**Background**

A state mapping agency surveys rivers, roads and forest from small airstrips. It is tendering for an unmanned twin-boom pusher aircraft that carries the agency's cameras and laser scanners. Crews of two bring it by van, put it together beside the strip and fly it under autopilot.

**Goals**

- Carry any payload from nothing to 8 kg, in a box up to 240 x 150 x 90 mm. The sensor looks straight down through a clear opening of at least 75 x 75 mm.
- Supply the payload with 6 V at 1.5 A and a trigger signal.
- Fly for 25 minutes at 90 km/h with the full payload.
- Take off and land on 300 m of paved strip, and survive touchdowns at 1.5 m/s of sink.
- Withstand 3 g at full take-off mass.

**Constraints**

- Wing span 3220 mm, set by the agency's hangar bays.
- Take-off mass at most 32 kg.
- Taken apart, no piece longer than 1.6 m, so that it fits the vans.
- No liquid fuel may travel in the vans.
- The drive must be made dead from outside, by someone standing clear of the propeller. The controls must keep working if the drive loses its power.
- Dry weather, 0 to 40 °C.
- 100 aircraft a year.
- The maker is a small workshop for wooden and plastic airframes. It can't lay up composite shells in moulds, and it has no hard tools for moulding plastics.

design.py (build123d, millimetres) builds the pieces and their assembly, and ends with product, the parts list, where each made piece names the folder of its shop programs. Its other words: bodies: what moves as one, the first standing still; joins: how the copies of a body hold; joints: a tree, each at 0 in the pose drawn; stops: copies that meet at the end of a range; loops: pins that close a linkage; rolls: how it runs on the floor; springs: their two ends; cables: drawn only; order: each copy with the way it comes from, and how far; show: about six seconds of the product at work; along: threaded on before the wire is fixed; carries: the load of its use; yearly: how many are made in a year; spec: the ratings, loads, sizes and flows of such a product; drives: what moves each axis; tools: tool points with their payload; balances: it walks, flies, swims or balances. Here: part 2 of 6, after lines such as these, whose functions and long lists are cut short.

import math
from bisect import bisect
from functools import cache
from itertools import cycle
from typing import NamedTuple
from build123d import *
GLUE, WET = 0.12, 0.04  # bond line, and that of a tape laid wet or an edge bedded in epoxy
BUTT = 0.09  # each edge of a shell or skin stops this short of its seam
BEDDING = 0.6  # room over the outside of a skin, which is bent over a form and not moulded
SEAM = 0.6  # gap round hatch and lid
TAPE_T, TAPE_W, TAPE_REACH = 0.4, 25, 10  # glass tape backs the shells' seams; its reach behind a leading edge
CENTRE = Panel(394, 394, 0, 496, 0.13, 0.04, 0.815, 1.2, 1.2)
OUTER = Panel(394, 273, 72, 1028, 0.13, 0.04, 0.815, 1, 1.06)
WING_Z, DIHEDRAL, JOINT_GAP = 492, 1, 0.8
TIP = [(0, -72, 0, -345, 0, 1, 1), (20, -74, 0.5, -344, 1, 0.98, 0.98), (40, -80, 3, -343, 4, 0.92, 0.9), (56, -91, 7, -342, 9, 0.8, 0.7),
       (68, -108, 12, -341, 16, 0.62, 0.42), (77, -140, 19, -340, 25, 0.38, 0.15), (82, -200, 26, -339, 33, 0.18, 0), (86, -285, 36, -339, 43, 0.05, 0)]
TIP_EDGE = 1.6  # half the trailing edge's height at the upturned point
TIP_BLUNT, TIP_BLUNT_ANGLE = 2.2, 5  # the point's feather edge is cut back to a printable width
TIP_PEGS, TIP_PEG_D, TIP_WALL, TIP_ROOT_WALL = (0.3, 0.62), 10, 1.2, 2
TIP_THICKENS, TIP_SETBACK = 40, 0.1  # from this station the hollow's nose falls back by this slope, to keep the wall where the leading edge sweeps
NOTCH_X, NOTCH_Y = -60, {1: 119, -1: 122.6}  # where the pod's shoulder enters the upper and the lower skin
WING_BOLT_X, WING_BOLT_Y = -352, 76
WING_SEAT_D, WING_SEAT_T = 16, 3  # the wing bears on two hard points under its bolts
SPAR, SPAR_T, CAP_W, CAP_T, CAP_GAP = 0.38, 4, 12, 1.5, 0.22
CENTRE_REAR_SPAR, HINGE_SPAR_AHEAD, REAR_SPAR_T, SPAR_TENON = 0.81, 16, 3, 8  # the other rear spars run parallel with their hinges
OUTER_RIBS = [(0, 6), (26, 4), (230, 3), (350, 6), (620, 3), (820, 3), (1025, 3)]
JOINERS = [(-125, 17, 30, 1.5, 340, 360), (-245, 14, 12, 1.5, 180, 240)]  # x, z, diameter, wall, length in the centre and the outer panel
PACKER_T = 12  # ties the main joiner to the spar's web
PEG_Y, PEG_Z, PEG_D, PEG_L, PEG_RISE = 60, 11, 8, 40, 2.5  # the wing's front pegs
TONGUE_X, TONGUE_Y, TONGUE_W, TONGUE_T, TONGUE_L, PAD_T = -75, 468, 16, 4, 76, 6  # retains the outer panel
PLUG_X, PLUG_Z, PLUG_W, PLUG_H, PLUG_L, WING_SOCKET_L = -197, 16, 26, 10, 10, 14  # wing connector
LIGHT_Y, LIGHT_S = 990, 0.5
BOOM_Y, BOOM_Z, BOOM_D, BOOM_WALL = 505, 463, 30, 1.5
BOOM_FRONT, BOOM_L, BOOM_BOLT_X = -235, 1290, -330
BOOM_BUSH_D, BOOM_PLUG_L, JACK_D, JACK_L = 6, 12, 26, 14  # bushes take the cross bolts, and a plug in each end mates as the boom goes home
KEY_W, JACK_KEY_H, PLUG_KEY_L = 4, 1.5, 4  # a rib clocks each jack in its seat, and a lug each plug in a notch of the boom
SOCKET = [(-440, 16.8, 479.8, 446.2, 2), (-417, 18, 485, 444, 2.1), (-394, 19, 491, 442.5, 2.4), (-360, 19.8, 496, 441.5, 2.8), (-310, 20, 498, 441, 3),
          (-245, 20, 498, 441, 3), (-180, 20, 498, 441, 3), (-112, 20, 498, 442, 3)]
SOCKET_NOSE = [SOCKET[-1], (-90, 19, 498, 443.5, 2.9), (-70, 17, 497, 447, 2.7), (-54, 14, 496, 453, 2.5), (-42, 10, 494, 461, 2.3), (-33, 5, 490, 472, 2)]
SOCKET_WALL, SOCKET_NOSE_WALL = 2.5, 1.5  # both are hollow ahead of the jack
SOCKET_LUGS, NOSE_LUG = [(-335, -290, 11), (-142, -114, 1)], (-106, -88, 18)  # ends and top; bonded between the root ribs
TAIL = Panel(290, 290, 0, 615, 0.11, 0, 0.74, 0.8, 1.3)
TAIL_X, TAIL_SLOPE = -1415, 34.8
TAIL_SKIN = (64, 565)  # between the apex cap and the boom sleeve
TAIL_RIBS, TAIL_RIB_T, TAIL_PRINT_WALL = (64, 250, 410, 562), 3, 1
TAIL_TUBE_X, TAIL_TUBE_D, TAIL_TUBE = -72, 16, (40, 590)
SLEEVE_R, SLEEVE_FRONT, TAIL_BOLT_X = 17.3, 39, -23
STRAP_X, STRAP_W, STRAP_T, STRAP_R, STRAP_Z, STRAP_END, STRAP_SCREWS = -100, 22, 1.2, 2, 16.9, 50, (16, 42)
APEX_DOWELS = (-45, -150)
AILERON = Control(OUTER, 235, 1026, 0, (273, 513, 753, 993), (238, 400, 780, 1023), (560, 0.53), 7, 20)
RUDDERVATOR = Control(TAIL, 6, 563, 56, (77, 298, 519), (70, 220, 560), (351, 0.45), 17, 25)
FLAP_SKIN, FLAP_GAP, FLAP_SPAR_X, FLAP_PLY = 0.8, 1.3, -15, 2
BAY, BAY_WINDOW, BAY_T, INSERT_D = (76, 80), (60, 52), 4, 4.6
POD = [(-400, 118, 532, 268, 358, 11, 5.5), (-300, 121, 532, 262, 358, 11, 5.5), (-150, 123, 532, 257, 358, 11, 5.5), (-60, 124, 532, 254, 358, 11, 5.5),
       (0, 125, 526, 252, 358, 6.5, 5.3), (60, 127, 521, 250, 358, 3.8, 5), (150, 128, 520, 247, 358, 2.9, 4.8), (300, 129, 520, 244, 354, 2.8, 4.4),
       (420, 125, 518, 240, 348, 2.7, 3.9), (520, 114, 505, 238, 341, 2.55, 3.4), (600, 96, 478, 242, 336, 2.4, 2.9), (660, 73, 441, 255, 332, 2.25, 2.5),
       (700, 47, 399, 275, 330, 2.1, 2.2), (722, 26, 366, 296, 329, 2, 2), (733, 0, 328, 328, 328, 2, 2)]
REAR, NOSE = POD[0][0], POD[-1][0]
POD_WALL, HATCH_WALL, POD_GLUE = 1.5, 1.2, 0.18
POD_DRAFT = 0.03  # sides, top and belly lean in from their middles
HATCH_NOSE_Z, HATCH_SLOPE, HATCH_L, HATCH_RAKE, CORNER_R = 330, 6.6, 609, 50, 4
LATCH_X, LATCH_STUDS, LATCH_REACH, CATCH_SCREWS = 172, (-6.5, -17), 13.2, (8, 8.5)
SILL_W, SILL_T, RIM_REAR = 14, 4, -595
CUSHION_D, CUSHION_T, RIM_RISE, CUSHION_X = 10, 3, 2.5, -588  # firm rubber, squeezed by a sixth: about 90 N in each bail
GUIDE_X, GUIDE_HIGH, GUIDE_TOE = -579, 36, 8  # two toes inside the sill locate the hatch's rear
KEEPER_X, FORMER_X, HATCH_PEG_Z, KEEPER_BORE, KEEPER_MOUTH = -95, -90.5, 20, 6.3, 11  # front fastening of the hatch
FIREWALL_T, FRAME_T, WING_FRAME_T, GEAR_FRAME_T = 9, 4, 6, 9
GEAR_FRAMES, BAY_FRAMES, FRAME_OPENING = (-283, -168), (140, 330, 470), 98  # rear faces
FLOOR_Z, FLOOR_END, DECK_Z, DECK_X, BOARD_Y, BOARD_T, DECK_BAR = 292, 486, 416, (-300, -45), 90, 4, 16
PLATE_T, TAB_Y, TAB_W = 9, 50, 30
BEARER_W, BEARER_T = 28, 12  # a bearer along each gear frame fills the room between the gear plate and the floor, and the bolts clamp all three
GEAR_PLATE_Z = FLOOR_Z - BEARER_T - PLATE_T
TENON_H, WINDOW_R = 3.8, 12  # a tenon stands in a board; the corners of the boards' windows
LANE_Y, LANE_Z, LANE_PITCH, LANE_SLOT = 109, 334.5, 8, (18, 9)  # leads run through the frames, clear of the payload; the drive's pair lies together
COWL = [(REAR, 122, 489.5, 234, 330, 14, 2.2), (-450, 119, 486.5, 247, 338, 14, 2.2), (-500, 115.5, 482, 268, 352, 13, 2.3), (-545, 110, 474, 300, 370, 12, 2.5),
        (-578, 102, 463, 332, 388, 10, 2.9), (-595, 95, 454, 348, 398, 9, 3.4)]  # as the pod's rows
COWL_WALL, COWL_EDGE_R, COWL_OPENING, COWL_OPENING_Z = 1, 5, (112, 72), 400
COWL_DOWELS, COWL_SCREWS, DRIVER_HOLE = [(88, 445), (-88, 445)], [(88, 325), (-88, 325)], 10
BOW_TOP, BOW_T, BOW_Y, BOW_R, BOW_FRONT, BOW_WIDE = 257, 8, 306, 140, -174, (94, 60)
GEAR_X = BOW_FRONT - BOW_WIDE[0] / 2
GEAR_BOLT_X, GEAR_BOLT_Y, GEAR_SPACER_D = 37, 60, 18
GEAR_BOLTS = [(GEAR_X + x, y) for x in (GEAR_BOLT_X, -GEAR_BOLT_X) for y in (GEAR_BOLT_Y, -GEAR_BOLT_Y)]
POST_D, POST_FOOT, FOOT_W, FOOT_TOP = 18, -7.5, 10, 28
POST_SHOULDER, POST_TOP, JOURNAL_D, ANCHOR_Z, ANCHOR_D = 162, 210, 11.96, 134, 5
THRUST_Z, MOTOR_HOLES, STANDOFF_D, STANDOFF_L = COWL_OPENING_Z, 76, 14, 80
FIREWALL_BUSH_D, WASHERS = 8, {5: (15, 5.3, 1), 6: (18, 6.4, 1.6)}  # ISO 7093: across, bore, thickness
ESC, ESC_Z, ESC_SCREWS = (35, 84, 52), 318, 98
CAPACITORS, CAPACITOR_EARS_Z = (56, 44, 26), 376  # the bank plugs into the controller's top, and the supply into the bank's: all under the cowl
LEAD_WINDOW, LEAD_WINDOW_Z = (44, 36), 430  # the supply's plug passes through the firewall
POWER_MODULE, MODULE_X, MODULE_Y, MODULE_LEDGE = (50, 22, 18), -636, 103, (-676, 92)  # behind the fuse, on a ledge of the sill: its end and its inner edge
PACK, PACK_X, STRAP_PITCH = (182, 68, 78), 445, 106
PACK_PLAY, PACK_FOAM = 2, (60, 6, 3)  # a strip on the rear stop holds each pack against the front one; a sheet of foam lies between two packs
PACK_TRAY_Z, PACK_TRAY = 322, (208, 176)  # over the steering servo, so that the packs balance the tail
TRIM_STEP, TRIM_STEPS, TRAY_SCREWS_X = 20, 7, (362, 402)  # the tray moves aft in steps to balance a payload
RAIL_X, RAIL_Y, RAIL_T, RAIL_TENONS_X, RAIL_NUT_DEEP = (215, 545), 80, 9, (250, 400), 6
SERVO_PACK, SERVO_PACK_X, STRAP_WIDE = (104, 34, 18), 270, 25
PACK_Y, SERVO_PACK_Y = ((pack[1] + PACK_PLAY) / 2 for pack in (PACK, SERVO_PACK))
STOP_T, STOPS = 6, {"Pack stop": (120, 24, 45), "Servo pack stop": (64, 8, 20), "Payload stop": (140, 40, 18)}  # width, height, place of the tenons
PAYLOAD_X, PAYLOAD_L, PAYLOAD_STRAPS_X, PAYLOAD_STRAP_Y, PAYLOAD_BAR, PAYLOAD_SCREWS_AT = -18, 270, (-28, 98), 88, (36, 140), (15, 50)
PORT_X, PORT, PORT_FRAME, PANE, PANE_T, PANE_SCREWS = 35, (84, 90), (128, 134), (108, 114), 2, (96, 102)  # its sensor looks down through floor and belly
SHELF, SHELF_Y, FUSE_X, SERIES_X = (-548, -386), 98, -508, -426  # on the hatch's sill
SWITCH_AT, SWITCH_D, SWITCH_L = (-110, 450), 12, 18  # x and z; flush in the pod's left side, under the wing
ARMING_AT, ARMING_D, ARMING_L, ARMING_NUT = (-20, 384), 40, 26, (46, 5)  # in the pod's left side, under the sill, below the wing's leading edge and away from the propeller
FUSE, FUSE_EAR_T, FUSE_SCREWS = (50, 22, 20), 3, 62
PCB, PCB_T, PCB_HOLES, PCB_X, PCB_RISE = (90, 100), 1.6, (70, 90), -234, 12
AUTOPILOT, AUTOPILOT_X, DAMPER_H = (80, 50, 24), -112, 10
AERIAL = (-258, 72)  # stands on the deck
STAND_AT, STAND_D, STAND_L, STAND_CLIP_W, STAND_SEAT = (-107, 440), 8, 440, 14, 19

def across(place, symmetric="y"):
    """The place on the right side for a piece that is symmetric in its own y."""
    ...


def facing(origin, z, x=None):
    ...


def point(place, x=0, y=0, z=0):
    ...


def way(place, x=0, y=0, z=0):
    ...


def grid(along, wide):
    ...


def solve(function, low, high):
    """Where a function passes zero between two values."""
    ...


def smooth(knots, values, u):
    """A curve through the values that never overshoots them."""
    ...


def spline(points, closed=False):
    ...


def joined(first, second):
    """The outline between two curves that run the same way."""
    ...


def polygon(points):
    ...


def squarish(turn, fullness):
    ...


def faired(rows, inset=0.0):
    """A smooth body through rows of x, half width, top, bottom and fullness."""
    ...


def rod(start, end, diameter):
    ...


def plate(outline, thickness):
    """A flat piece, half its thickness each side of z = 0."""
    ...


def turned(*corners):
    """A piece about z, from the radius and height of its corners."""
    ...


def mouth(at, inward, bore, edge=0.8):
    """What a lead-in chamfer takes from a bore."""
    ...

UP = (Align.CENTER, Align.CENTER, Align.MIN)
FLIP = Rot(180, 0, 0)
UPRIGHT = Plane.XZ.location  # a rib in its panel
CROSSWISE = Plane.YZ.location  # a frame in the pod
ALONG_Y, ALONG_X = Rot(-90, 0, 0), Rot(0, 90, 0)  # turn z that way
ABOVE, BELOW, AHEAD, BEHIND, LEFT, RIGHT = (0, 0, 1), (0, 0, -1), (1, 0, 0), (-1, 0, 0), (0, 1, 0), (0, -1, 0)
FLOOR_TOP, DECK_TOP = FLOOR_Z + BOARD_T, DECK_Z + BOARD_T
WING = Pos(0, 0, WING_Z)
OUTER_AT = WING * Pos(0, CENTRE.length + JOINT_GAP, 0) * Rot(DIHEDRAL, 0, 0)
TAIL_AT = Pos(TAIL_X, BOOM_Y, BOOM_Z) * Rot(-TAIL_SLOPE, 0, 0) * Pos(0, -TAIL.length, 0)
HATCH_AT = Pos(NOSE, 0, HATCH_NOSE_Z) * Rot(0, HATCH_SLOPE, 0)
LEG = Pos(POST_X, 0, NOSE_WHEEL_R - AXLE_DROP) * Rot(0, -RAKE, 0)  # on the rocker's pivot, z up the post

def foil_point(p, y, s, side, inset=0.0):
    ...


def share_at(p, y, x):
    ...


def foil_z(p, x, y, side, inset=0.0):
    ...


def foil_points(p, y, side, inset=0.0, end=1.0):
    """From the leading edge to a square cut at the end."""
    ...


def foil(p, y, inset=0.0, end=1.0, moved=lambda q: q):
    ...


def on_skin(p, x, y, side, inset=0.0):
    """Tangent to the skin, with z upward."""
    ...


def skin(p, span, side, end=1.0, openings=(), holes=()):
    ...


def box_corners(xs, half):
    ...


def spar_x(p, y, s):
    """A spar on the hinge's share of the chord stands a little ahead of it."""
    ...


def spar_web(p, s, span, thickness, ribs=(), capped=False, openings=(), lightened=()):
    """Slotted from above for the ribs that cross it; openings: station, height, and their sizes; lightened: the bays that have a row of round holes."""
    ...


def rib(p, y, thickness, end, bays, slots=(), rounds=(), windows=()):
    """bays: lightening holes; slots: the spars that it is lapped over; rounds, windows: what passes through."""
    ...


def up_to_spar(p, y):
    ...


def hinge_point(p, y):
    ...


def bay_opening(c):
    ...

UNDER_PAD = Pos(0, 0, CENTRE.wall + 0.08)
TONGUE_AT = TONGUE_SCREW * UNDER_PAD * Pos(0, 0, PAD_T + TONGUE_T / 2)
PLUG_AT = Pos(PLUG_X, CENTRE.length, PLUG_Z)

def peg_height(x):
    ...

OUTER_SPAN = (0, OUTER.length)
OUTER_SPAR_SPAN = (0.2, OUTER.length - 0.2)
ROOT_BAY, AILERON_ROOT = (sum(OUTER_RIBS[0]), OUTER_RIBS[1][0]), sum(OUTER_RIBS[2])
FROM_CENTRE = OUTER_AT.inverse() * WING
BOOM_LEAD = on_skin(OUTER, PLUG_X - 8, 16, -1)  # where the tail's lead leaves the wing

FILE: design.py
LIGHT_AT = on_skin(OUTER, foil_point(OUTER, LIGHT_Y, LIGHT_S, -1).X, LIGHT_Y, -1, OUTER.wall)


def outer_cuts(side):
    ahead = FLAP_GAP if side > 0 else 6
    edge = [(hinge_point(OUTER, y).X + ahead, y) for y in (AILERON_ROOT, OUTER.length + 10)]
    aileron = [*edge, (-OUTER.root - 10, OUTER.length + 10), (-OUTER.root - 10, AILERON_ROOT)]
    if side > 0:
        return [aileron], []
    slots = [[(x, y + sum(ROOT_BAY) / 2) for x, y in box_corners((back - 0.3, front + 0.3), (ROOT_BAY[1] - ROOT_BAY[0]) / 2 + 0.2)] for back, front, _ in (*SOCKET_LUGS, NOSE_LUG)]
    return [aileron, bay_opening(AILERON), *slots], [(BOOM_LEAD, 12), (LIGHT_AT, 5.5)]


@cache
def make_outer_skin(side):
    return skin(OUTER, OUTER_SPAN, side, 1, *outer_cuts(side))


def tip_peg(s):
    return (foil_point(OUTER, OUTER.length, s, 1) + foil_point(OUTER, OUTER.length, s, -1)) / 2


def make_outer_rib(k):
    y, thickness = OUTER_RIBS[k]
    rounds = [(FROM_CENTRE * Pos(x, 0, z), d + 0.25) for x, z, d, _, _, length in JOINERS if y < length]
    windows = [(FROM_CENTRE * TONGUE_AT, TONGUE_W + 0.3, TONGUE_T + 0.25), (FROM_CENTRE * PLUG_AT, PLUG_W + 0.2, PLUG_H + 0.3)] * (k < 2)
    bays = [[], [], [(0.08, 0.22), (0.43, 0.58), (0.66, 0.75)], [(0.07, 0.18), (0.47, 0.68)]][k] if k < 4 else [(0.1, 0.33), (0.44, 0.68)]
    if y + thickness == OUTER.length:
        bays, rounds = [(0.1, 0.25), (0.44, 0.57)], [(Pos(tip_peg(s)), TIP_PEG_D + 0.4) for s in TIP_PEGS]
    end = 0.95 if y < AILERON_ROOT else up_to_spar(OUTER, y + thickness)
    return rib(OUTER, y, thickness, end, bays, [(SPAR, SPAR_T, True)], rounds, windows)


def make_outer_spar():
    return spar_web(OUTER, SPAR, OUTER_SPAR_SPAN, SPAR_T, OUTER_RIBS, True, lightened=zip(OUTER_RIBS[3:], OUTER_RIBS[4:]))


def make_outer_rear_spar():
    return spar_web(OUTER, OUTER.hinge, (AILERON_ROOT + 0.05, OUTER.length - 0.1), REAR_SPAR_T)


def make_packer(k):  # lies between two ribs, from the spar's web to the main joiner, with a fillet of epoxy along the tube
    ends = sum(OUTER_RIBS[k + 1]) + 0.3, OUTER_RIBS[k + 2][0] - 0.3
    with BuildSketch() as outline:
        Polygon(*[(spar_x(OUTER, y, SPAR) + SPAR_T / 2 + 0.08, y) for y in ends[::-1]], *[(JOINERS[0][0] - JOINERS[0][2] / 2 - 0.03, y) for y in ends], align=None)
    return plate(outline.sketch, PACKER_T)


def tip_section(row, inset=0.0, end=1.0, step=0.0):
    y, x0, z0, x1, z1, thick, camber = row
    edge = OUTER.edge * OUTER.tip / OUTER.root
    p = OUTER._replace(root=x0 - x1, tip=x0 - x1, sweep=0, thick=OUTER.thick * thick * OUTER.tip / (x0 - x1), camber=OUTER.camber * camber, edge=edge + (TIP_EDGE - edge) * y / TIP[-1][0])
    return foil(p, 0, inset, end, lambda q: q + Vector(x0, OUTER.length + y + step, z0 + (z1 - z0) * q.X / (x1 - x0)))


@cache
def make_wing_tip():
    rows = [[smooth(range(len(TIP)), column, k / 3) for column in zip(*TIP)] for k in range(3 * len(TIP) - 2)]
    hollow = [(y, nose - TIP_SETBACK * max(0, y - TIP_THICKENS), *rest) for y, nose, *rest in rows[:13]]
    station, front, _, back, high, *_ = TIP[-1]
    with BuildPart() as tip:
        add(Solid.make_loft([tip_section(row) for row in rows]))
        with Locations(Pos(back, OUTER.length + station, high + TIP_EDGE - TIP_BLUNT) * Rot(0, TIP_BLUNT_ANGLE, 0)):
            Box(2 * (front - back), 10, 10, align=UP, mode=Mode.SUBTRACT)
        add(Solid.make_loft([tip_section(row, TIP_WALL, 0.9, TIP_ROOT_WALL * (row[0] == 0)) for row in hollow]), mode=Mode.SUBTRACT)
        for s in TIP_PEGS:
            add(rod(tip_peg(s) + Vector(0, 1, 0), tip_peg(s) - Vector(0, 6, 0), TIP_PEG_D))
        for s in (0.17, 0.46):  # the powder leaves here
            add(rod(tip_peg(s) - Vector(0, 1, 0), tip_peg(s) + Vector(0, 3, 0), 14), mode=Mode.SUBTRACT)
    return tip.part


# Booms

SOCKET_SEAT = 17  # of the cross bolt's head and nut


def jack_seat(place):
    """With the slot for the jack's rib; the mouth is on z = 0 of its place."""
    with BuildPart() as seat:
        with BuildSketch(Plane.XY.offset(1)):
            Circle(JACK_D / 2 + 0.1)
            Rectangle(JACK_D / 2 + JACK_KEY_H + 0.2, KEY_W + 0.2, align=(Align.MIN, Align.CENTER))
        extrude(amount=-JACK_L - 1)
    return place * seat.part


def above_lower_skin():
    """All that lies over the outer panel's underside at its root."""
    wires = []
    for y in (-30, 50):
        under = spline(foil_points(OUTER, y, -1, -BEDDING, 1.002))
        corners = [under @ 1, under @ 1 + Vector(0, 0, 60), under @ 0 + Vector(0, 0, 60), under @ 0]
        wires.append(Wire([under, *(Edge.make_line(a, b) for a, b in zip(corners, corners[1:]))]))
    return Pos(0, -BOOM_Y, 0) * OUTER_AT * Solid.make_loft(wires, ruled=True)


def socket_lug(back, front, top):
    foot = min(foil_z(OUTER, x, ROOT_BAY[0], -1) for x in (back, front)) - BEDDING - 1
    long, wide, wall = front - back, ROOT_BAY[1] - ROOT_BAY[0] - 2 * GLUE, 2.5
    with BuildPart() as lug:
        with BuildSketch(Plane.XY.offset(foot)):
            with Locations(((back + front) / 2, sum(ROOT_BAY) / 2)):
                RectangleRounded(long, wide, 3)
                RectangleRounded(long - 2 * wall, wide - 2 * wall, 1, mode=Mode.SUBTRACT)
        extrude(amount=top - foot)
        chamfer(lug.faces().sort_by(Axis.Z)[-1].outer_wire().edges(), 0.8)
    return Pos(0, -BOOM_Y, 0) * OUTER_AT * lug.part


@cache
def make_boom_socket():
    lugs, seat = [socket_lug(*lug) for lug in SOCKET_LUGS], jack_seat(facing((BOOM_FRONT, 0, BOOM_Z), BEHIND, ABOVE))
    rows = [(x, *row[1:]) for x, row in ((BOOM_FRONT + JACK_L + 2, SOCKET[-2]), (SOCKET[-1][0] + 1, SOCKET[-1]))]
    room = faired(rows, SOCKET_WALL) - Pos(0, 0, -SOCKET_WALL) * above_lower_skin()
    with BuildPart() as socket:
        add(faired(SOCKET))
        add(above_lower_skin(), mode=Mode.SUBTRACT)
        add(rod((SOCKET[0][0] - 1, 0, BOOM_Z), (BOOM_FRONT, 0, BOOM_Z), BOOM_D + 0.3), mode=Mode.SUBTRACT)
        add(mouth((SOCKET[0][0], 0, BOOM_Z), (1, 0, 0), BOOM_D + 0.3), mode=Mode.SUBTRACT)
        add(seat, mode=Mode.SUBTRACT)
        add(rod((BOOM_FRONT, 0, BOOM_Z), (BOOM_FRONT + JACK_L + 3, 0, BOOM_Z), JACK_D - 4), mode=Mode.SUBTRACT)
        add(room, mode=Mode.SUBTRACT)
        with BuildSketch(Plane.XY.offset(BOOM_Z + 6)):  # takes the lead from the wing
            with Locations((BOOM_FRONT + 33, 5)):
                RectangleRounded(28, 19, 6)
        extrude(amount=50, mode=Mode.SUBTRACT)
        add(lugs)
        add(rod((BOOM_BOLT_X, -30, BOOM_Z), (BOOM_BOLT_X, 30, BOOM_Z), 4.3), mode=Mode.SUBTRACT)
        for j in (1, -1):
            add(rod((BOOM_BOLT_X, j * SOCKET_SEAT, BOOM_Z), (BOOM_BOLT_X, j * 30, BOOM_Z), 13), mode=Mode.SUBTRACT)
    return socket.part


@cache
def make_socket_nose():
    lug, room = socket_lug(*NOSE_LUG), faired(SOCKET_NOSE[:-1], SOCKET_NOSE_WALL) - Pos(0, 0, -SOCKET_NOSE_WALL) * above_lower_skin()
    with BuildPart() as nose:
        add(faired(SOCKET_NOSE))
        add(above_lower_skin(), mode=Mode.SUBTRACT)
        add(lug)
        add(room, mode=Mode.SUBTRACT)
    return nose.part


def boom_holes(side):
    """Station and direction of the cross bolts."""
    slope = math.radians(TAIL_SLOPE)
    return [(BOOM_BOLT_X - BOOM_FRONT, Vector(0, 1, 0)), (TAIL_X + TAIL_BOLT_X - BOOM_FRONT, Vector(0, side * math.sin(slope), math.cos(slope)))]


def toward_apex(side):
    return way(Rot(-side * TAIL_SLOPE, 0, 0), y=-side)


def make_boom(side):
    with BuildPart() as boom:
        with BuildSketch(Plane.YZ):
            Circle(BOOM_D / 2)
            Circle(BOOM_D / 2 - BOOM_WALL, mode=Mode.SUBTRACT)
        extrude(amount=-BOOM_L)
        chamfer(boom.edges().filter_by(GeomType.CIRCLE).sort_by(SortBy.RADIUS)[-2:], 0.7)
        for x, along in boom_holes(side):
            add(rod(Vector(x, 0, 0) - along * BOOM_D, Vector(x, 0, 0) + along * BOOM_D, BOOM_BUSH_D + 0.1), mode=Mode.SUBTRACT)
        with Locations(facing((0, 0, 0), BEHIND, ABOVE), facing((-BOOM_L, 0, 0), AHEAD, toward_apex(side))):  # for the plugs' lugs
            Box(BOOM_D, KEY_W + 0.1, PLUG_KEY_L + 0.2, align=(Align.MIN, Align.CENTER, Align.MIN), mode=Mode.SUBTRACT)
    return boom.part


# Tail: each panel's y runs from the apex down to its boom

TAIL_SKIN_END = {side: share_at(TAIL, 0, hinge_point(TAIL, 0).X + ahead) for side, ahead in ((1, FLAP_GAP), (-1, 2))}
APEX = TAIL_AT.inverse() * Pos(TAIL_X, 0, TAIL_AT.position.Z)  # level, on the plane of symmetry
BOOM_END = BOOM_FRONT - BOOM_L - TAIL_X
SLEEVE_SEAT = 16.5


def tail_cuts(side):
    return [bay_opening(RUDDERVATOR)] * (side < 0), []


@cache
def make_tail_skin(side):
    return skin(TAIL, TAIL_SKIN, side, TAIL_SKIN_END[side], *tail_cuts(side))


def make_tail_rib():
    return rib(TAIL, 0, TAIL_RIB_T, up_to_spar(TAIL, 0), [(0.08, 0.19), (0.33, 0.62)], rounds=[(Pos(TAIL_TUBE_X, 0, 0), TAIL_TUBE_D + 0.2)])


def make_tail_rear_spar():
    return spar_web(TAIL, TAIL.hinge, TAIL_SKIN, REAR_SPAR_T)


def make_tail_sleeve():
    root, axis, wall, jack_end = TAIL_SKIN[1], TAIL.length, TAIL_PRINT_WALL, BOOM_END - JACK_L
    # station, how far the leading edge sweeps into the sleeve, and how far both faces are blended up to it
    flare = [(root, 0, 0), (root + 12, 1.5, 0), (root + 22, 6, 0.05), (root + 30, 14, 0.2), (root + 37, 26, 0.45), (root + 43, 30, 0.75), (axis, 30, 1)]
    cone = [(-130, SLEEVE_R), (-215, 14.5), (-265, 8.5), (-TAIL.root - 0.5, 2.4)]

    def section(y, lead, blend):
        def moved(q):
            behind = -q.X - lead
            crest = smooth([0, *(-x for x, _ in cone)], [SLEEVE_R, *(r for _, r in cone)], max(behind, 0)) - 0.8
            rise = blend * smooth([0, -cone[0][0], TAIL.root], [0, 1, 1], max(behind, 0)) * max(crest - abs(q.Z), 0)
            return q + Vector(lead, 0, math.copysign(rise, q.Z))

        return foil(TAIL._replace(root=TAIL.root + lead, tip=TAIL.root + lead, thick=TAIL.thick * TAIL.root / (TAIL.root + lead)), y, moved=moved)

    with BuildPart() as room:
        extrude(Face(foil(TAIL._replace(thick=0.95 * TAIL.thick), root + wall, wall, 0.93)), amount=axis - root - 4, dir=(0, 1, 0))
        split(bisect_by=Plane.YZ.offset(-6), keep=Keep.BOTTOM)
        add(rod((SLEEVE_FRONT, axis, 0), (jack_end - 1.5, axis, 0), 2 * SLEEVE_R - 0.6), mode=Mode.SUBTRACT)
        add(rod((TAIL_TUBE_X, root, 0), (TAIL_TUBE_X, axis, 0), TAIL_TUBE_D + 4), mode=Mode.SUBTRACT)
        with Locations((TAIL_TUBE_X, root, 0)):
            Box(4, 100, 50, mode=Mode.SUBTRACT)
    hollow = turned((0, jack_end - 1.5), (SLEEVE_R - wall - 0.2, jack_end - 1.5), *[(r - wall - 0.2, x) for x, r in cone[1:3]], (0, cone[2][0]))
    seat = jack_seat(facing((BOOM_END, axis, 0), AHEAD, RIGHT))
    with BuildPart() as sleeve:
        with BuildSketch():
            with BuildLine():
                taper = Spline(*[(x, axis + r) for x, r in cone], tangents=((-1, 0), (-1, -0.35)))
                Polyline(taper @ 1, (cone[-1][0], axis), (SLEEVE_FRONT, axis), (SLEEVE_FRONT, axis + SLEEVE_R - 0.8), (0, axis + SLEEVE_R), taper @ 0)
            make_face()
        revolve(axis=Axis((0, axis, 0), (1, 0, 0)))
        add(Solid.make_loft([section(*row) for row in flare]))
        add(room.part, mode=Mode.SUBTRACT)
        add(rod((SLEEVE_FRONT + 1, axis, 0), (BOOM_END, axis, 0), BOOM_D + 0.3), mode=Mode.SUBTRACT)
        add(mouth((SLEEVE_FRONT, axis, 0), (-1, 0, 0), BOOM_D + 0.3, 0.5), mode=Mode.SUBTRACT)
        add(seat, mode=Mode.SUBTRACT)
        add(rod((BOOM_END, axis, 0), (jack_end - 2, axis, 0), JACK_D - 4), mode=Mode.SUBTRACT)
        add(Pos(0, axis, 0) * ALONG_X * hollow, mode=Mode.SUBTRACT)
        with BuildSketch(Plane.XZ.offset(-root)):  # the lead passes from the boom into the panel
            with Locations((-152, 0)):
                SlotOverall(64, 16)
        extrude(amount=-3, mode=Mode.SUBTRACT)
        with BuildSketch(Plane.XZ.offset(-root)):
            with Locations((-38, 0)):  # the powder leaves here
                Circle(8)
        extrude(amount=-3, mode=Mode.SUBTRACT)
        add(rod((TAIL_TUBE_X, root - 1, 0), (TAIL_TUBE_X, TAIL_TUBE[1] + 1, 0), TAIL_TUBE_D + 0.25), mode=Mode.SUBTRACT)
        add(rod((TAIL_BOLT_X, axis, -30), (TAIL_BOLT_X, axis, 30), 4.3), mode=Mode.SUBTRACT)
        for j in (1, -1):
            add(rod((TAIL_BOLT_X, axis, j * SLEEVE_SEAT), (TAIL_BOLT_X, axis, j * 30), 10), mode=Mode.SUBTRACT)
    return sleeve.part


@cache
def make_apex_cap():
    end, wall = TAIL_SKIN[0], TAIL_PRINT_WALL
    with BuildPart() as room:
        extrude(Face(foil(TAIL, end - wall, wall, TAIL_SKIN_END[-1] - 0.006)), amount=90, dir=(0, -1, 0))
        split(bisect_by=Plane(APEX * Pos(0, 1.5, 0) * UPRIGHT), keep=Keep.BOTTOM)
        add(rod((TAIL_TUBE_X, TAIL_TUBE[0] - 3, 0), (TAIL_TUBE_X, end, 0), TAIL_TUBE_D + 4), mode=Mode.SUBTRACT)
        for x in APEX_DOWELS:
            add(rod(point(APEX, x), point(APEX, x, 15), 11), mode=Mode.SUBTRACT)
        for y in STRAP_SCREWS:
            add(rod((STRAP_X, y, STRAP_Z - 12), (STRAP_X, y, STRAP_Z), 8), mode=Mode.SUBTRACT)
    with BuildPart() as cap:
        extrude(Face(foil(TAIL, end, 0, TAIL_SKIN_END[-1])), amount=90, dir=(0, -1, 0))
        split(bisect_by=Plane(APEX * UPRIGHT), keep=Keep.BOTTOM)
        with Locations((STRAP_X, (STRAP_END - 6) / 2, STRAP_Z - 0.6)):  # the strap's seat
            Box(STRAP_W, STRAP_END + 6, 1.2)
        add(room.part, mode=Mode.SUBTRACT)
        add(rod((TAIL_TUBE_X, TAIL_TUBE[0] - 1, 0), (TAIL_TUBE_X, end + 1, 0), TAIL_TUBE_D + 0.25), mode=Mode.SUBTRACT)
        for x in APEX_DOWELS:
            add(rod(point(APEX, x, -1), point(APEX, x, 12.5), 6.2), mode=Mode.SUBTRACT)
        for y in STRAP_SCREWS:
            add(rod((STRAP_X, y, STRAP_Z - 10), (STRAP_X, y, STRAP_Z + 1), 2.3), mode=Mode.SUBTRACT)
        for x in (-35, -140):  # the powder leaves here
            add(rod((x, end - 3, 0), (x, end + 1, 0), 14), mode=Mode.SUBTRACT)
    return cap.part


STRAP_RIDGE = STRAP_Z * math.tan(math.radians(TAIL_SLOPE))  # how far the two seats meet beyond the panel's origin


def make_apex_strap():
    """The left leg lies flat on z = 0; the right one is bent down from the ridge at y = 0."""
    leg, bend = STRAP_END + STRAP_RIDGE, Rot(2 * TAIL_SLOPE, 0, 0)
    corner = -STRAP_T / 2 * math.tan(math.radians(TAIL_SLOPE))
    with BuildPart() as strap:
        with BuildSketch(Plane.YZ):
            with BuildLine():
                FilletPolyline((leg, STRAP_T / 2), (corner, STRAP_T / 2), tuple(point(bend, 0, -leg, STRAP_T / 2))[1:], radius=STRAP_R + STRAP_T / 2)
            trace(line_width=STRAP_T)
        extrude(amount=STRAP_W / 2, both=True)
        for y in STRAP_SCREWS:
            for seat in (Pos(0, y + STRAP_RIDGE, 0), bend * Pos(0, -y - STRAP_RIDGE, 0)):
                add(rod(point(seat, z=-1), point(seat, z=2), 3.2), mode=Mode.SUBTRACT)
    return strap.part


# Pod

@cache
def pod_row(x):
    knots = [-math.sqrt(NOSE - row[0]) for row in POD]
    return [smooth(knots, [row[i] for row in POD], -math.sqrt(NOSE - x)) for i in range(1, 7)]


def pod_point(x, turn, inset=0.0):
    """turn: 0 on the left side's widest line, a quarter turn on top."""
    if inset:
        along = pod_point(x + 0.01, turn) - pod_point(x - 0.01, turn)
        around = pod_point(x, turn + 0.001) - pod_point(x, turn - 0.001)
        return pod_point(x, turn) + along.cross(around).normalized() * inset
    half, top, bottom, mid, above, below = pod_row(x)
    high, fullness = (top - mid, above) if math.sin(turn) > 0 else (mid - bottom, below)
    u, v = squarish(turn, fullness)
    return Vector(x, half * u * (1 - POD_DRAFT * (math.hypot(v, 0.1) - 0.1)), mid + high * v * (1 - POD_DRAFT * (math.hypot(u, 0.1) - 0.1)))


def on_pod(x, z):
    """On the left side's skin: z outward, x upward."""
    turn = solve(lambda t: pod_point(x, t).Z - z, -1.2, 1.2)
    outward = pod_point(x, turn) - pod_point(x, turn, 1)
    return facing(pod_point(x, turn), outward, outward.cross(Vector(0, 0, 1)).cross(outward))


@cache
def pod_body(inset=0.0):
    """From a little behind the firewall to the nose; the sections crowd toward the tip."""
    wires, count, rear = [], 56, REAR - 12
    for k in range(count):
        root = 0.3 + (math.sqrt(NOSE - rear) - 0.3) * (1 - k / (count - 1))
        ring = [pod_point(NOSE - root * root, (j / 48 - 0.125) * math.tau, inset) for j in range(48)]
        if k in (0, count - 1):
            ring = [Vector(ring[0].X if k else rear - inset, q.Y, q.Z) for q in ring]
        wires.append(Wire([spline(ring, True)]))
    return Solid.make_loft(wires)


@cache
def pod_shell(wall=POD_WALL):
    return pod_body() - pod_body(wall)


def pod_section(place, gap=POD_GLUE, wall=POD_WALL):
    """What fits inside the pod, on the x-y plane of a place."""
    cut = pod_body(wall + gap) & Face.make_rect(3000, 3000, Plane(place))
    return Plane(place).to_local_coords(cut.faces()[0])


POD_TAPES = {"Keel tape": (PORT_X + PORT_FRAME[0] / 2 + 1, 578, -1), "Belly tape": (REAR + FIREWALL_T + 1, PORT_X - PORT_FRAME[0] / 2 - 1, -1),
             "Chin tape": (624, 724, -1), "Shoulder tape": (-40, 14, 1)}  # ends, and belly or top


def make_pod_tape(start, end, side):  # laps both halves
    wires, seam, bed = [], side * math.pi / 2, POD_GLUE if side > 0 else GLUE
    for k in range(17):
        x = NOSE - ((1 - k / 16) * math.sqrt(NOSE - start) + k / 16 * math.sqrt(NOSE - end)) ** 2
        spread = solve(lambda turn: abs(pod_point(x, seam + turn).Y) - min(TAPE_W / 2, pod_row(x)[0] / 3), 0, 1)
        faces = [[pod_point(x, seam + spread * j / 3, POD_WALL + bed + deep) for j in range(-3, 4)] for deep in (0, TAPE_T)]
        if k in (0, 16):
            faces = [[Vector(faces[0][3].X, q.Y, q.Z) for q in face] for face in faces]
        wires.append(joined(*map(spline, faces)))
    with BuildPart() as tape:
        add(Solid.make_loft(wires))
    return tape.part


def saddle_z(x):
    return WING_Z + foil_z(CENTRE, max(x, -CENTRE.root), 0, -1) - BEDDING


def hatch_edge(gap):
    """The hatch's seam seen from the side, as x and z: before the nose, at its corner and over the top."""
    turn = math.radians(HATCH_RAKE - HATCH_SLOPE)
    corner = Vector(-HATCH_L + gap * math.tan(turn / 2), 0, gap)
    return [(q.X, q.Z) for v in ((30, 0, gap), corner, corner + Vector(-math.cos(turn), 0, math.sin(turn)) * 190) for q in [point(HATCH_AT, *v)]]


SHOULDER_X = NOTCH_X + 1


def pod_profile():
    """What is left of the shell, seen from the side, once the hatch and the wing's saddle are cut out."""
    front, corner, top = hatch_edge(-SEAM / 2)
    with BuildSketch() as side:
        with BuildLine():
            foot = (SHOULDER_X - CORNER_R, saddle_z(SHOULDER_X - CORNER_R))
            saddle = Spline(*[(x, saddle_z(x)) for k in range(9) for x in [foot[0] + (REAR + 2 * BUTT - foot[0]) * k / 8]])
            bend = RadiusArc(foot, (SHOULDER_X, foot[1] + CORNER_R), -CORNER_R)
            Polyline(bend @ 1, (SHOULDER_X, top[1]), top)
            FilletPolyline(top, corner, front, radius=CORNER_R)
            Polyline(front, (front[0], 200), (REAR + 2 * BUTT, 200), saddle @ 1)
        make_face()
    return side.sketch


def hatch_profile():
    front, corner, top = hatch_edge(SEAM / 2)
    return polygon([top, corner, front, (front[0], top[1])])


LATCH_Z = HATCH_NOSE_Z + (NOSE - LATCH_X) * math.tan(math.radians(HATCH_SLOPE)) + 5  # where the bail bears
LATCH_AT = on_pod(LATCH_X, LATCH_Z - LATCH_REACH - 12) * Pos(12, 0, 0.03)
CATCH_AT = on_pod(LATCH_X, LATCH_Z + CATCH_SCREWS[0]) * Pos(-CATCH_SCREWS[0], 0, 0.03)
LATCH_HOLES = [LATCH_AT * Pos(x, 0, 0) for x in LATCH_STUDS]
CATCH_HOLES = [CATCH_AT * Pos(CATCH_SCREWS[0], j * CATCH_SCREWS[1] / 2, 0) for j in (1, -1)]

FUSE_AT, SERIES_AT, MODULE_AT = (HATCH_AT * Pos(x, y, 0) for x, y in ((FUSE_X, SHELF_Y), (SERIES_X, SHELF_Y), (MODULE_X, MODULE_Y)))
SWITCH, ARMING = on_pod(*SWITCH_AT), on_pod(*ARMING_AT)


def belly_inside(x, y):
    return pod_point(x, solve(lambda turn: pod_point(x, turn, POD_WALL).Y - y, -math.pi / 2, 0), POD_WALL)


PORT_EDGE = [belly_inside(PORT_X + j * PORT_FRAME[0] / 2, PORT_FRAME[1] / 2) for j in (1, 0, -1)]
PORT_RUN = (PORT_EDGE[0] - PORT_EDGE[2]).normalized()
PORT_AT = facing((PORT_X, 0, PORT_EDGE[1].Z + GLUE), (-PORT_RUN.Z, 0, PORT_RUN.X), (PORT_RUN.X, 0, PORT_RUN.Z))  # the face that the pane is screwed to


def port_opening():
    """In the belly, seen from above."""
    with BuildSketch() as opening:
        with Locations((PORT_X, 0)):
            RectangleRounded(PANE[0] + 2 * SEAM, PANE[1] + 2 * SEAM, 4 + SEAM)
    return opening.sketch


def pod_holes(side):
    """Place on the skin, with z outward, and diameter."""
    belly = [(facing((x, y, BOW_TOP + 2), (0, 0, -1)), GEAR_SPACER_D + 1) for x, y in GEAR_BOLTS if y * side > 0]
    latch = [(place if side > 0 else across(place), 3.2) for place in LATCH_HOLES]
    return [*belly, *latch, (LEG * Pos(0, 0, POST_SHOULDER - 16) * FLIP, POST_D + 4), *[(SWITCH, SWITCH_D + 0.2), (ARMING, ARMING_D + 0.5)] * (side > 0)]


def make_pod_half(side):
    shell, profile, port = pod_shell(), Plane.XZ.offset(-side * BUTT) * pod_profile(), Pos(0, 0, FLOOR_Z) * port_opening()
    with BuildPart() as half:
        add(shell)
        extrude(profile, amount=200, dir=(0, side, 0), mode=Mode.INTERSECT)
        add([rod(point(place, z=10), point(place, z=-12), diameter) for place, diameter in pod_holes(side)], mode=Mode.SUBTRACT)
        extrude(port, amount=60, dir=BELOW, mode=Mode.SUBTRACT)
    return half.part


def make_hatch():
    """Stands on its seam."""
    inward = HATCH_AT.inverse()
    shell, profile = inward * pod_shell(HATCH_WALL), inward * Pos(0, 200, 0) * UPRIGHT * hatch_profile()
    with BuildPart() as hatch:
        add(shell)
        extrude(profile, amount=400, dir=(0, -1, 0), mode=Mode.INTERSECT)
        add([rod(point(inward * place, z=5), point(inward * place, z=-5), 2.7) for hole in CATCH_HOLES for place in (hole, across(hole))], mode=Mode.SUBTRACT)
    return hatch.part


def seam_edge(x, height):
    at = point(HATCH_AT, x, 0, height)
    return on_pod(at.X, at.Z).position.Y - POD_WALL - SILL_W


def seam_ring(height, rear, front, wall=POD_WALL):
    """A horseshoe that lines the skin along the hatch's seam, solid ahead of front."""
    outside, spans = pod_section(HATCH_AT * Pos(0, 0, height), wall=wall), int((front - rear) / 80)
    edge = [Vector(x, seam_edge(x, height)) for k in range(spans + 1) for x in [rear - 5 + (front - rear + 5) * k / spans]]
    with BuildSketch() as ring:
        add(outside)
        split(bisect_by=Plane.YZ.offset(rear))
        add(Face(joined(spline(edge), spline([Vector(q.X, -q.Y) for q in edge]))), mode=Mode.SUBTRACT)
    return ring.sketch


SILL_REAR = solve(lambda x: point(HATCH_AT, x, 0, -SILL_T).X - SHOULDER_X - WING_FRAME_T - WET, -2 * HATCH_L, 0)


def make_hatch_sill():  # its legs are the pod's longerons: they run on past the hatch's corners and butt on the wing frame
    horseshoe, (end, inner) = seam_ring(0, SILL_REAR, KEEPER_X - 12), MODULE_LEDGE
    with BuildSketch() as outline:
        add(horseshoe)
        with Locations((end, inner)):
            RectangleRounded(RIM_REAR + 8 - end, seam_edge(end, 0) + SILL_W - 2 - inner, 3, align=(Align.MIN, Align.MIN))
        with Locations((sum(SHELF) / 2, SHELF_Y + 3)):
            RectangleRounded(SHELF[1] - SHELF[0], 34, 6)
        with Locations((SERIES_X, SHELF_Y)):
            Circle(5, mode=Mode.SUBTRACT)
        with Locations(*[(x + j * FUSE_SCREWS / 2, y) for x, y in ((FUSE_X, SHELF_Y), (MODULE_X, MODULE_Y)) for j in (1, -1)]):
            Circle(1.6, mode=Mode.SUBTRACT)
        with Locations((KEEPER_X, 0)):
            Rectangle(FRAME_T + 0.2, TAB_W + 0.2, mode=Mode.SUBTRACT)
        with Locations((KEEPER_X + 42, 0)):
            Circle(24, mode=Mode.SUBTRACT)
    return plate(outline.sketch, SILL_T)


def make_hatch_rim():
    return plate(seam_ring(RIM_RISE + SILL_T, RIM_REAR, KEEPER_X + 45, HATCH_WALL), SILL_T)


def make_hatch_guide():  # a gusset on the rim, whose toe is led inside the sill
    rim_top = RIM_RISE + SILL_T
    sill, rim = (seam_edge(GUIDE_X - FRAME_T / 2, height) for height in (0, rim_top))
    toe = min(sill - 0.2, rim - 0.1)
    section = pod_section(HATCH_AT * Pos(GUIDE_X - FRAME_T / 2, 0, 0) * CROSSWISE, wall=HATCH_WALL)
    with BuildSketch() as outline:
        Polygon((toe - 8, -GUIDE_TOE), (toe - 2.5, -GUIDE_TOE), (toe, -SILL_T), (toe, rim_top), (toe + 20, rim_top), (toe + 20, GUIDE_HIGH), (toe + 4, GUIDE_HIGH), (toe - 8, rim_top + 4), align=None)
        add(section, mode=Mode.INTERSECT)
    return plate(outline.sketch, FRAME_T)


def make_hatch_keeper():
    with BuildSketch() as outline:
        with Locations((0, -SILL_T)):
            Rectangle(TAB_W, SILL_T, align=(Align.CENTER, Align.MIN))
        Trapezoid(TAB_W + 16, HATCH_PEG_Z + 12, 70, align=(Align.CENTER, Align.MIN))
    blank = plate(outline.sketch, FRAME_T)
    with BuildPart() as keeper:
        add(blank)
        with Locations((0, HATCH_PEG_Z, FRAME_T / 2)):
            CounterSinkHole(KEEPER_BORE / 2, KEEPER_MOUTH / 2, counter_sink_angle=90)
    return keeper.part


def make_hatch_former():
    section = pod_section(HATCH_AT * Pos(FORMER_X + FRAME_T / 2, 0, 0) * CROSSWISE, wall=HATCH_WALL)
    with BuildSketch() as outline:
        add(section)
        split(bisect_by=Plane.XZ.offset(-RIM_RISE - SILL_T), keep=Keep.BOTTOM)
        with Locations((0, HATCH_PEG_Z)):
            Circle(3.05, mode=Mode.SUBTRACT)
        with Locations((0, 68), (40, 38), (-40, 38)):
            Circle(19, mode=Mode.SUBTRACT)
    return plate(outline.sketch, FRAME_T)


def frame_place(x, thickness):
    return Pos(x + thickness / 2, 0, 0) * CROSSWISE


def frame_outline(x, top, openings, slots=(), lanes=False):
    """The pod's section up to a height. Openings lie between two heights, with tenons for the board that rests in each; slots take a plate's tabs."""
    section = pod_section(Pos(x, 0, 0) * CROSSWISE)
    with BuildSketch() as outline:
        add(section)
        if top:
            split(bisect_by=Plane.XZ.offset(-top))
        for low, high in openings:
            with Locations((0, (low + high) / 2)):
                RectangleRounded(2 * FRAME_OPENING, high - low, 7, mode=Mode.SUBTRACT)
            with Locations((TAB_Y, low), (-TAB_Y, low)):
                Rectangle(TAB_W, 2 * TENON_H)
        for low, thickness in slots:
            with Locations((TAB_Y, low + thickness / 2), (-TAB_Y, low + thickness / 2)):
                Rectangle(TAB_W + 0.2, thickness + 0.2, mode=Mode.SUBTRACT)
        if openings:
            with Locations((0, pod_point(x, -math.pi / 2, POD_WALL + 2 * POD_GLUE + TAPE_T).Z)):  # for the keel's tape
                Rectangle(TAPE_W + 2, 4, align=(Align.CENTER, Align.MAX), mode=Mode.SUBTRACT)
        if lanes:
            with Locations((LANE_Y, LANE_Z), (-LANE_Y, LANE_Z)):
                SlotOverall(*LANE_SLOT, rotation=90, mode=Mode.SUBTRACT)
    return outline.sketch


MOTOR_SCREWS = [(y, THRUST_Z + z) for y, z in grid(MOTOR_HOLES, MOTOR_HOLES)]
ESC_PILOTS = [(j * ESC_SCREWS / 2, z) for j in (1, -1) for z in (ESC_Z, CAPACITOR_EARS_Z)]
WING_PLATE_AT = WING * on_skin(CENTRE, WING_BOLT_X, 0, -1) * UNDER_PAD * Pos(0, 0, -WING_SEAT_T - PLATE_T / 2)


def make_firewall():
    blank = frame_outline(REAR, saddle_z(REAR + FIREWALL_T), [], [(FLOOR_Z, BOARD_T + 2.3)])
    with BuildSketch() as outline:
        add(blank)
        with Locations((0, LEAD_WINDOW_Z)):
            RectangleRounded(*LEAD_WINDOW, 8, mode=Mode.SUBTRACT)
        with Locations((82, 385), (-82, 385)):
            SlotOverall(76, 34, rotation=90, mode=Mode.SUBTRACT)
        for spots, diameter in ((MOTOR_SCREWS, FIREWALL_BUSH_D + 0.1), (COWL_SCREWS, 5.5), (COWL_DOWELS, 6.1), (ESC_PILOTS, 2)):
            with Locations(*spots):
                Circle(diameter / 2, mode=Mode.SUBTRACT)
    return plate(outline.sketch, FIREWALL_T)


def make_gear_frame(k):
    x = GEAR_FRAMES[k]
    blank = frame_outline(x, saddle_z(x + GEAR_FRAME_T), [(FLOOR_Z, DECK_Z - DECK_BAR), (DECK_Z, 600)], [(GEAR_PLATE_Z, PLATE_T)])
    with BuildSketch() as outline:
        add(blank)
        with Locations(STAND_AT):
            Circle(STAND_D / 2 + 0.5, mode=Mode.SUBTRACT)
    return plate(outline.sketch, GEAR_FRAME_T)


GROMMET_D = STAND_D + 3


def make_wing_frame():
    blank = frame_outline(SHOULDER_X, None, [(FLOOR_Z, DECK_Z - DECK_BAR), (DECK_Z, WING_Z - 16)], lanes=True)
    with BuildSketch() as outline:
        add(blank)
        with Locations(*[(j * PEG_Y, WING_Z + peg_height(SHOULDER_X + WING_FRAME_T / 2)) for j in (1, -1)]):
            Circle(PEG_D / 2 + 0.2, mode=Mode.SUBTRACT)
        with Locations(STAND_AT):
            Circle(GROMMET_D / 2, mode=Mode.SUBTRACT)
    return plate(outline.sketch, WING_FRAME_T)


def make_bay_frame(k):
    x = BAY_FRAMES[k] + FRAME_T * (k > 0)
    top = HATCH_NOSE_Z + (NOSE - BAY_FRAMES[k] - FRAME_T) * math.tan(math.radians(HATCH_SLOPE)) - SILL_T - 0.1
    blank = frame_outline(x, top, [(FLOOR_Z, 600)], lanes=True)
    with BuildSketch() as outline:
        add(blank)
        with Locations(*[(y, FLOOR_Z - 22) for y in (-40, 0, 40)]):
            Circle(13, mode=Mode.SUBTRACT)
    return plate(outline.sketch, FRAME_T)


GEAR_BAY = GEAR_FRAMES[1] - GEAR_FRAMES[0] - GEAR_FRAME_T
GEAR_WINDOW = (GEAR_BAY - 2 * BEARER_W, 2 * GEAR_BOLT_Y + 16)


def make_gear_plate():
    with BuildSketch() as outline:
        Rectangle(GEAR_BAY, 2 * BOARD_Y)
        with Locations((0, TAB_Y), (0, -TAB_Y)):
            Rectangle(GEAR_BAY + 2 * GEAR_FRAME_T, TAB_W)
        with Locations(*[(x - GEAR_X, y) for x, y in GEAR_BOLTS]):
            Circle(2.75, mode=Mode.SUBTRACT)
        RectangleRounded(*GEAR_WINDOW, WINDOW_R, mode=Mode.SUBTRACT)
    return plate(outline.sketch, PLATE_T)


def make_gear_bearer():  # the front one, from the middle of the gear
    with BuildSketch() as outline:
        with Locations((GEAR_BAY / 2, 0)):
            Rectangle(BEARER_W, 2 * BOARD_Y, align=(Align.MAX, Align.CENTER))
        with Locations((GEAR_BOLT_X, GEAR_BOLT_Y), (GEAR_BOLT_X, -GEAR_BOLT_Y)):
            Circle(3.25, mode=Mode.SUBTRACT)
    return plate(outline.sketch, BEARER_T)


def make_wing_plate():
    back, front = REAR + FIREWALL_T - WING_BOLT_X + 0.25, 30
    edge = [(x, on_pod(q.X, q.Z).position.Y - POD_WALL - GLUE) for x in (back, front) for q in [point(WING_PLATE_AT, x, 0, PLATE_T / 2)]]
    with BuildSketch() as outline:
        Polygon(*[(x, -y) for x, y in edge], *edge[::-1], align=None)
        with Locations((0, WING_BOLT_Y), (0, -WING_BOLT_Y)):
            Circle(4, mode=Mode.SUBTRACT)
        with Locations(((back + front) / 2, 0)):
            SlotOverall(90, 32, rotation=90, mode=Mode.SUBTRACT)
    return plate(outline.sketch, PLATE_T)


STRAPS_X = [PACK_X + j * STRAP_PITCH / 2 for j in (1, -1)]
STOPS_X = {name: [x + j * (long + STOP_T) / 2 - PACK_PLAY * (j < 0) for j in ends]
           for name, x, long, ends in (("Pack stop", PACK_X, PACK[0], (1, -1)), ("Servo pack stop", SERVO_PACK_X, SERVO_PACK[0], (1, -1)), ("Payload stop", PAYLOAD_X, PAYLOAD_L, (-1,)))}
STOP_TENON_W = 20
PAYLOAD_FRONT = PAYLOAD_X + PAYLOAD_L / 2
PAYLOAD_SCREWS = [(PAYLOAD_FRONT + PAYLOAD_SCREWS_AT[0], j * PAYLOAD_SCREWS_AT[1]) for j in (1, -1)]
FENCE = (PAYLOAD_BAR[1], STOPS["Payload stop"][1] - PLATE_T, 35, PLATE_T - 0.2)
FRAMES = [*((x, GEAR_FRAME_T) for x in GEAR_FRAMES), (SHOULDER_X, WING_FRAME_T), *((x, FRAME_T) for x in BAY_FRAMES)]


def mortises(spots, along, wide):
    with BuildSketch() as holes:
        with Locations(*[(x, j * y) for x, y in spots for j in (1, -1)]):
            Rectangle(along + 0.2, wide + 0.2)
    return holes.sketch


def stop_mortises(name):
    return mortises([(x, STOPS[name][2]) for x in STOPS_X[name]], STOP_T, STOP_TENON_W)


def frame_mortises(frames):
    return [mortises([(x + thickness / 2, TAB_Y)], thickness, TAB_W) for x, thickness in frames]


def strap_slots(stations, half):
    return mortises([(x, half + 2) for x in stations], STRAP_WIDE + 0.4, 3.8)


def make_pack_rail():  # a nut lies in a cross slot under each of the tray's screws
    middle = (FLOOR_TOP + PACK_TRAY_Z) / 2
    with BuildSketch() as outline:
        with Locations((sum(RAIL_X) / 2, middle)):
            Rectangle(RAIL_X[1] - RAIL_X[0], PACK_TRAY_Z - FLOOR_TOP)
        with Locations(*[(x, FLOOR_TOP) for x in RAIL_TENONS_X]):
            Rectangle(TAB_W, 2 * TENON_H)
        with Locations((RAIL_X[0] + 68, middle), (RAIL_X[1] - 54, middle)):
            SlotOverall(90, 13, mode=Mode.SUBTRACT)
        with Locations(*[(x, PACK_TRAY_Z) for x in TRAY_SCREWS_X]):
            Rectangle(4.3, 28, mode=Mode.SUBTRACT)
        with Locations(*[(x, PACK_TRAY_Z - RAIL_NUT_DEEP) for x in TRAY_SCREWS_X]):
            Rectangle(7.1, 3.4, align=(Align.CENTER, Align.MAX), mode=Mode.SUBTRACT)
    return plate(outline.sketch, RAIL_T)


def make_pack_tray():
    cuts = [stop_mortises("Pack stop"), strap_slots(STRAPS_X, PACK_Y + PACK[1] / 2)]
    with BuildSketch() as outline:
        with Locations((PACK_X, 0)):
            RectangleRounded(*PACK_TRAY, 3)
        with Locations((STRAPS_X[0], 0), (STRAPS_X[1] + 17, 0)):  # the steering servo is reached through the front one
            RectangleRounded(60, 84, 10, mode=Mode.SUBTRACT)
        with Locations(*[(x, j * RAIL_Y) for x in range(TRAY_SCREWS_X[0], TRAY_SCREWS_X[1] + TRIM_STEP * TRIM_STEPS + 1, TRIM_STEP) for j in (1, -1)]):
            Circle(2.15, mode=Mode.SUBTRACT)
        add(cuts, mode=Mode.SUBTRACT)
    return plate(outline.sketch, BOARD_T)


def make_stop(wide, high, tenon_y, deep=TENON_H):  # stands on its board
    with BuildSketch() as outline:
        Rectangle(wide, high, align=(Align.CENTER, Align.MIN))
        fillet(outline.vertices().group_by(Axis.Y)[-1], 3)
        with Locations((tenon_y, 0), (-tenon_y, 0)):
            Rectangle(STOP_TENON_W, 2 * deep)
    return plate(outline.sketch, STOP_T)


def make_payload_bar():  # carries the fence, and comes off to load the bay; the tee nuts' barrels stand in its holes
    fingers = mortises([(STOP_T / 2, FENCE[2])], STOP_T, STOP_TENON_W)
    with BuildSketch() as outline:
        RectangleRounded(*PAYLOAD_BAR, 3, align=(Align.MIN, Align.CENTER))
        add(fingers, mode=Mode.SUBTRACT)
        with Locations(*[(x - PAYLOAD_FRONT, y) for x, y in PAYLOAD_SCREWS]):
            Circle(2.85, mode=Mode.SUBTRACT)
    return plate(outline.sketch, PLATE_T)


def make_port_frame():  # its side edges touch the belly, and epoxy fills the wedge between them
    with BuildSketch() as outline:
        RectangleRounded(*PORT_FRAME, 6)
        RectangleRounded(*PORT, WINDOW_R, mode=Mode.SUBTRACT)
        with Locations(*grid(*PANE_SCREWS)):
            Circle(INSERT_D / 2, mode=Mode.SUBTRACT)
    return plate(outline.sketch, BAY_T)


def make_port_pane():  # comes off for a sensor that can't look through it
    with BuildSketch() as outline:
        RectangleRounded(*PANE, 4)
        with Locations(*grid(*PANE_SCREWS)):
            Circle(1.7, mode=Mode.SUBTRACT)
    return plate(outline.sketch, PANE_T)


FLOOR_WINDOWS = [(-337, (84, 140)), (GEAR_X, GEAR_WINDOW), (-104, (64, 96)), (PORT_X, PORT), (402, (108, 120))]  # middle and size


def make_floor():
    back = REAR + FIREWALL_T
    cuts = [*frame_mortises(FRAMES), mortises([(x, RAIL_Y) for x in RAIL_TENONS_X], TAB_W, RAIL_T), stop_mortises("Servo pack stop"), stop_mortises("Payload stop"),
            strap_slots(PAYLOAD_STRAPS_X, PAYLOAD_STRAP_Y), strap_slots([SERVO_PACK_X], SERVO_PACK_Y + SERVO_PACK[1] / 2)]
    with BuildSketch() as outline:
        with Locations(((back + FLOOR_END) / 2, 0)):
            Rectangle(FLOOR_END - back, 2 * BOARD_Y)
        with Locations((back, TAB_Y), (back, -TAB_Y)):
            Rectangle(2 * FIREWALL_T - 1, TAB_W)
        for x, size in FLOOR_WINDOWS:
            with Locations((x, 0)):
                RectangleRounded(*size, WINDOW_R, mode=Mode.SUBTRACT)
        for spots, diameter in ((PAYLOAD_SCREWS, 5.5), (GEAR_BOLTS, 6.5)):
            with Locations(*spots):
                Circle(diameter / 2, mode=Mode.SUBTRACT)
        add(cuts, mode=Mode.SUBTRACT)
    return plate(outline.sketch, BOARD_T)


PCB_POSTS = [(PCB_X + x, y) for x, y in grid(*PCB_HOLES)]
DECK_LEADS = (-178, 0)  # opening for the leads from below


def make_deck():
    cuts = frame_mortises(FRAMES[:3])
    with BuildSketch() as outline:
        with Locations((sum(DECK_X) / 2, 0)):
            RectangleRounded(DECK_X[1] - DECK_X[0], 2 * BOARD_Y, 6)
        add(cuts, mode=Mode.SUBTRACT)
        with Locations((PCB_X, 0)):
            RectangleRounded(56, 70, 10, mode=Mode.SUBTRACT)
        with Locations(*PCB_POSTS):
            Circle(1.7, mode=Mode.SUBTRACT)
        with Locations(AERIAL):
            Circle(2.6, mode=Mode.SUBTRACT)
        with Locations(DECK_LEADS):
            SlotOverall(150, 12, rotation=90, mode=Mode.SUBTRACT)
        with Locations((AUTOPILOT_X, 0)):  # between its dampers
            RectangleRounded(AUTOPILOT[0] - 36, AUTOPILOT[1] + 20, 10, mode=Mode.SUBTRACT)
    return plate(outline.sketch, BOARD_T)


def cowl_point(x, turn, inset=0.0, edge=0.0):
    """The inset is measured square to the skin, but the point stays at its station; the rounded edge draws it in further."""
    if inset or edge:
        inward = (cowl_point(x + 0.01, turn) - cowl_point(x - 0.01, turn)).cross(cowl_point(x, turn + 0.001) - cowl_point(x, turn - 0.001)).normalized()
        flat = Vector(0, inward.Y, inward.Z)
        return cowl_point(x, turn) + flat.normalized() * (inset / flat.length + edge)
    half, top, bottom, mid, above, below = (smooth([-row[0] for row in COWL], [row[i] for row in COWL], -x) for i in range(1, 7))
    high, fullness = (top - mid, above) if math.sin(turn) > 0 else (mid - bottom, below)
    u, v = squarish(turn, fullness)
    return Vector(x, half * u, mid + high * v)


@cache
def cowl_body(inset=0.0):
    """From the rounded rear edge to a little past the rim."""
    start, r = COWL[-1][0] + COWL_EDGE_R, COWL_EDGE_R - inset
    rounded = [(start - r * math.cos(t), r * (1 - math.sin(t))) for k in range(5) for t in [k * math.pi / 8]]
    sides = [(start + (REAR + 6 - start) * k / 16, 0) for k in range(17)]
    lofts = [Solid.make_loft([Wire([spline([cowl_point(x, (j / 72 - 0.25) * math.tau, inset, edge) for j in range(72)], True)]) for x, edge in rows]) for rows in (rounded, sides)]
    return Solid(Shell([face for loft in lofts for face in loft.faces() if face.geom_type != GeomType.PLANE or abs(face.center().X - start) > 1]))


def cowl_section(x):
    plane = Plane.YZ.offset(x)
    return plane.to_local_coords((cowl_body(COWL_WALL + POD_GLUE) & Face.make_rect(2000, 2000, plane)).faces()[0])
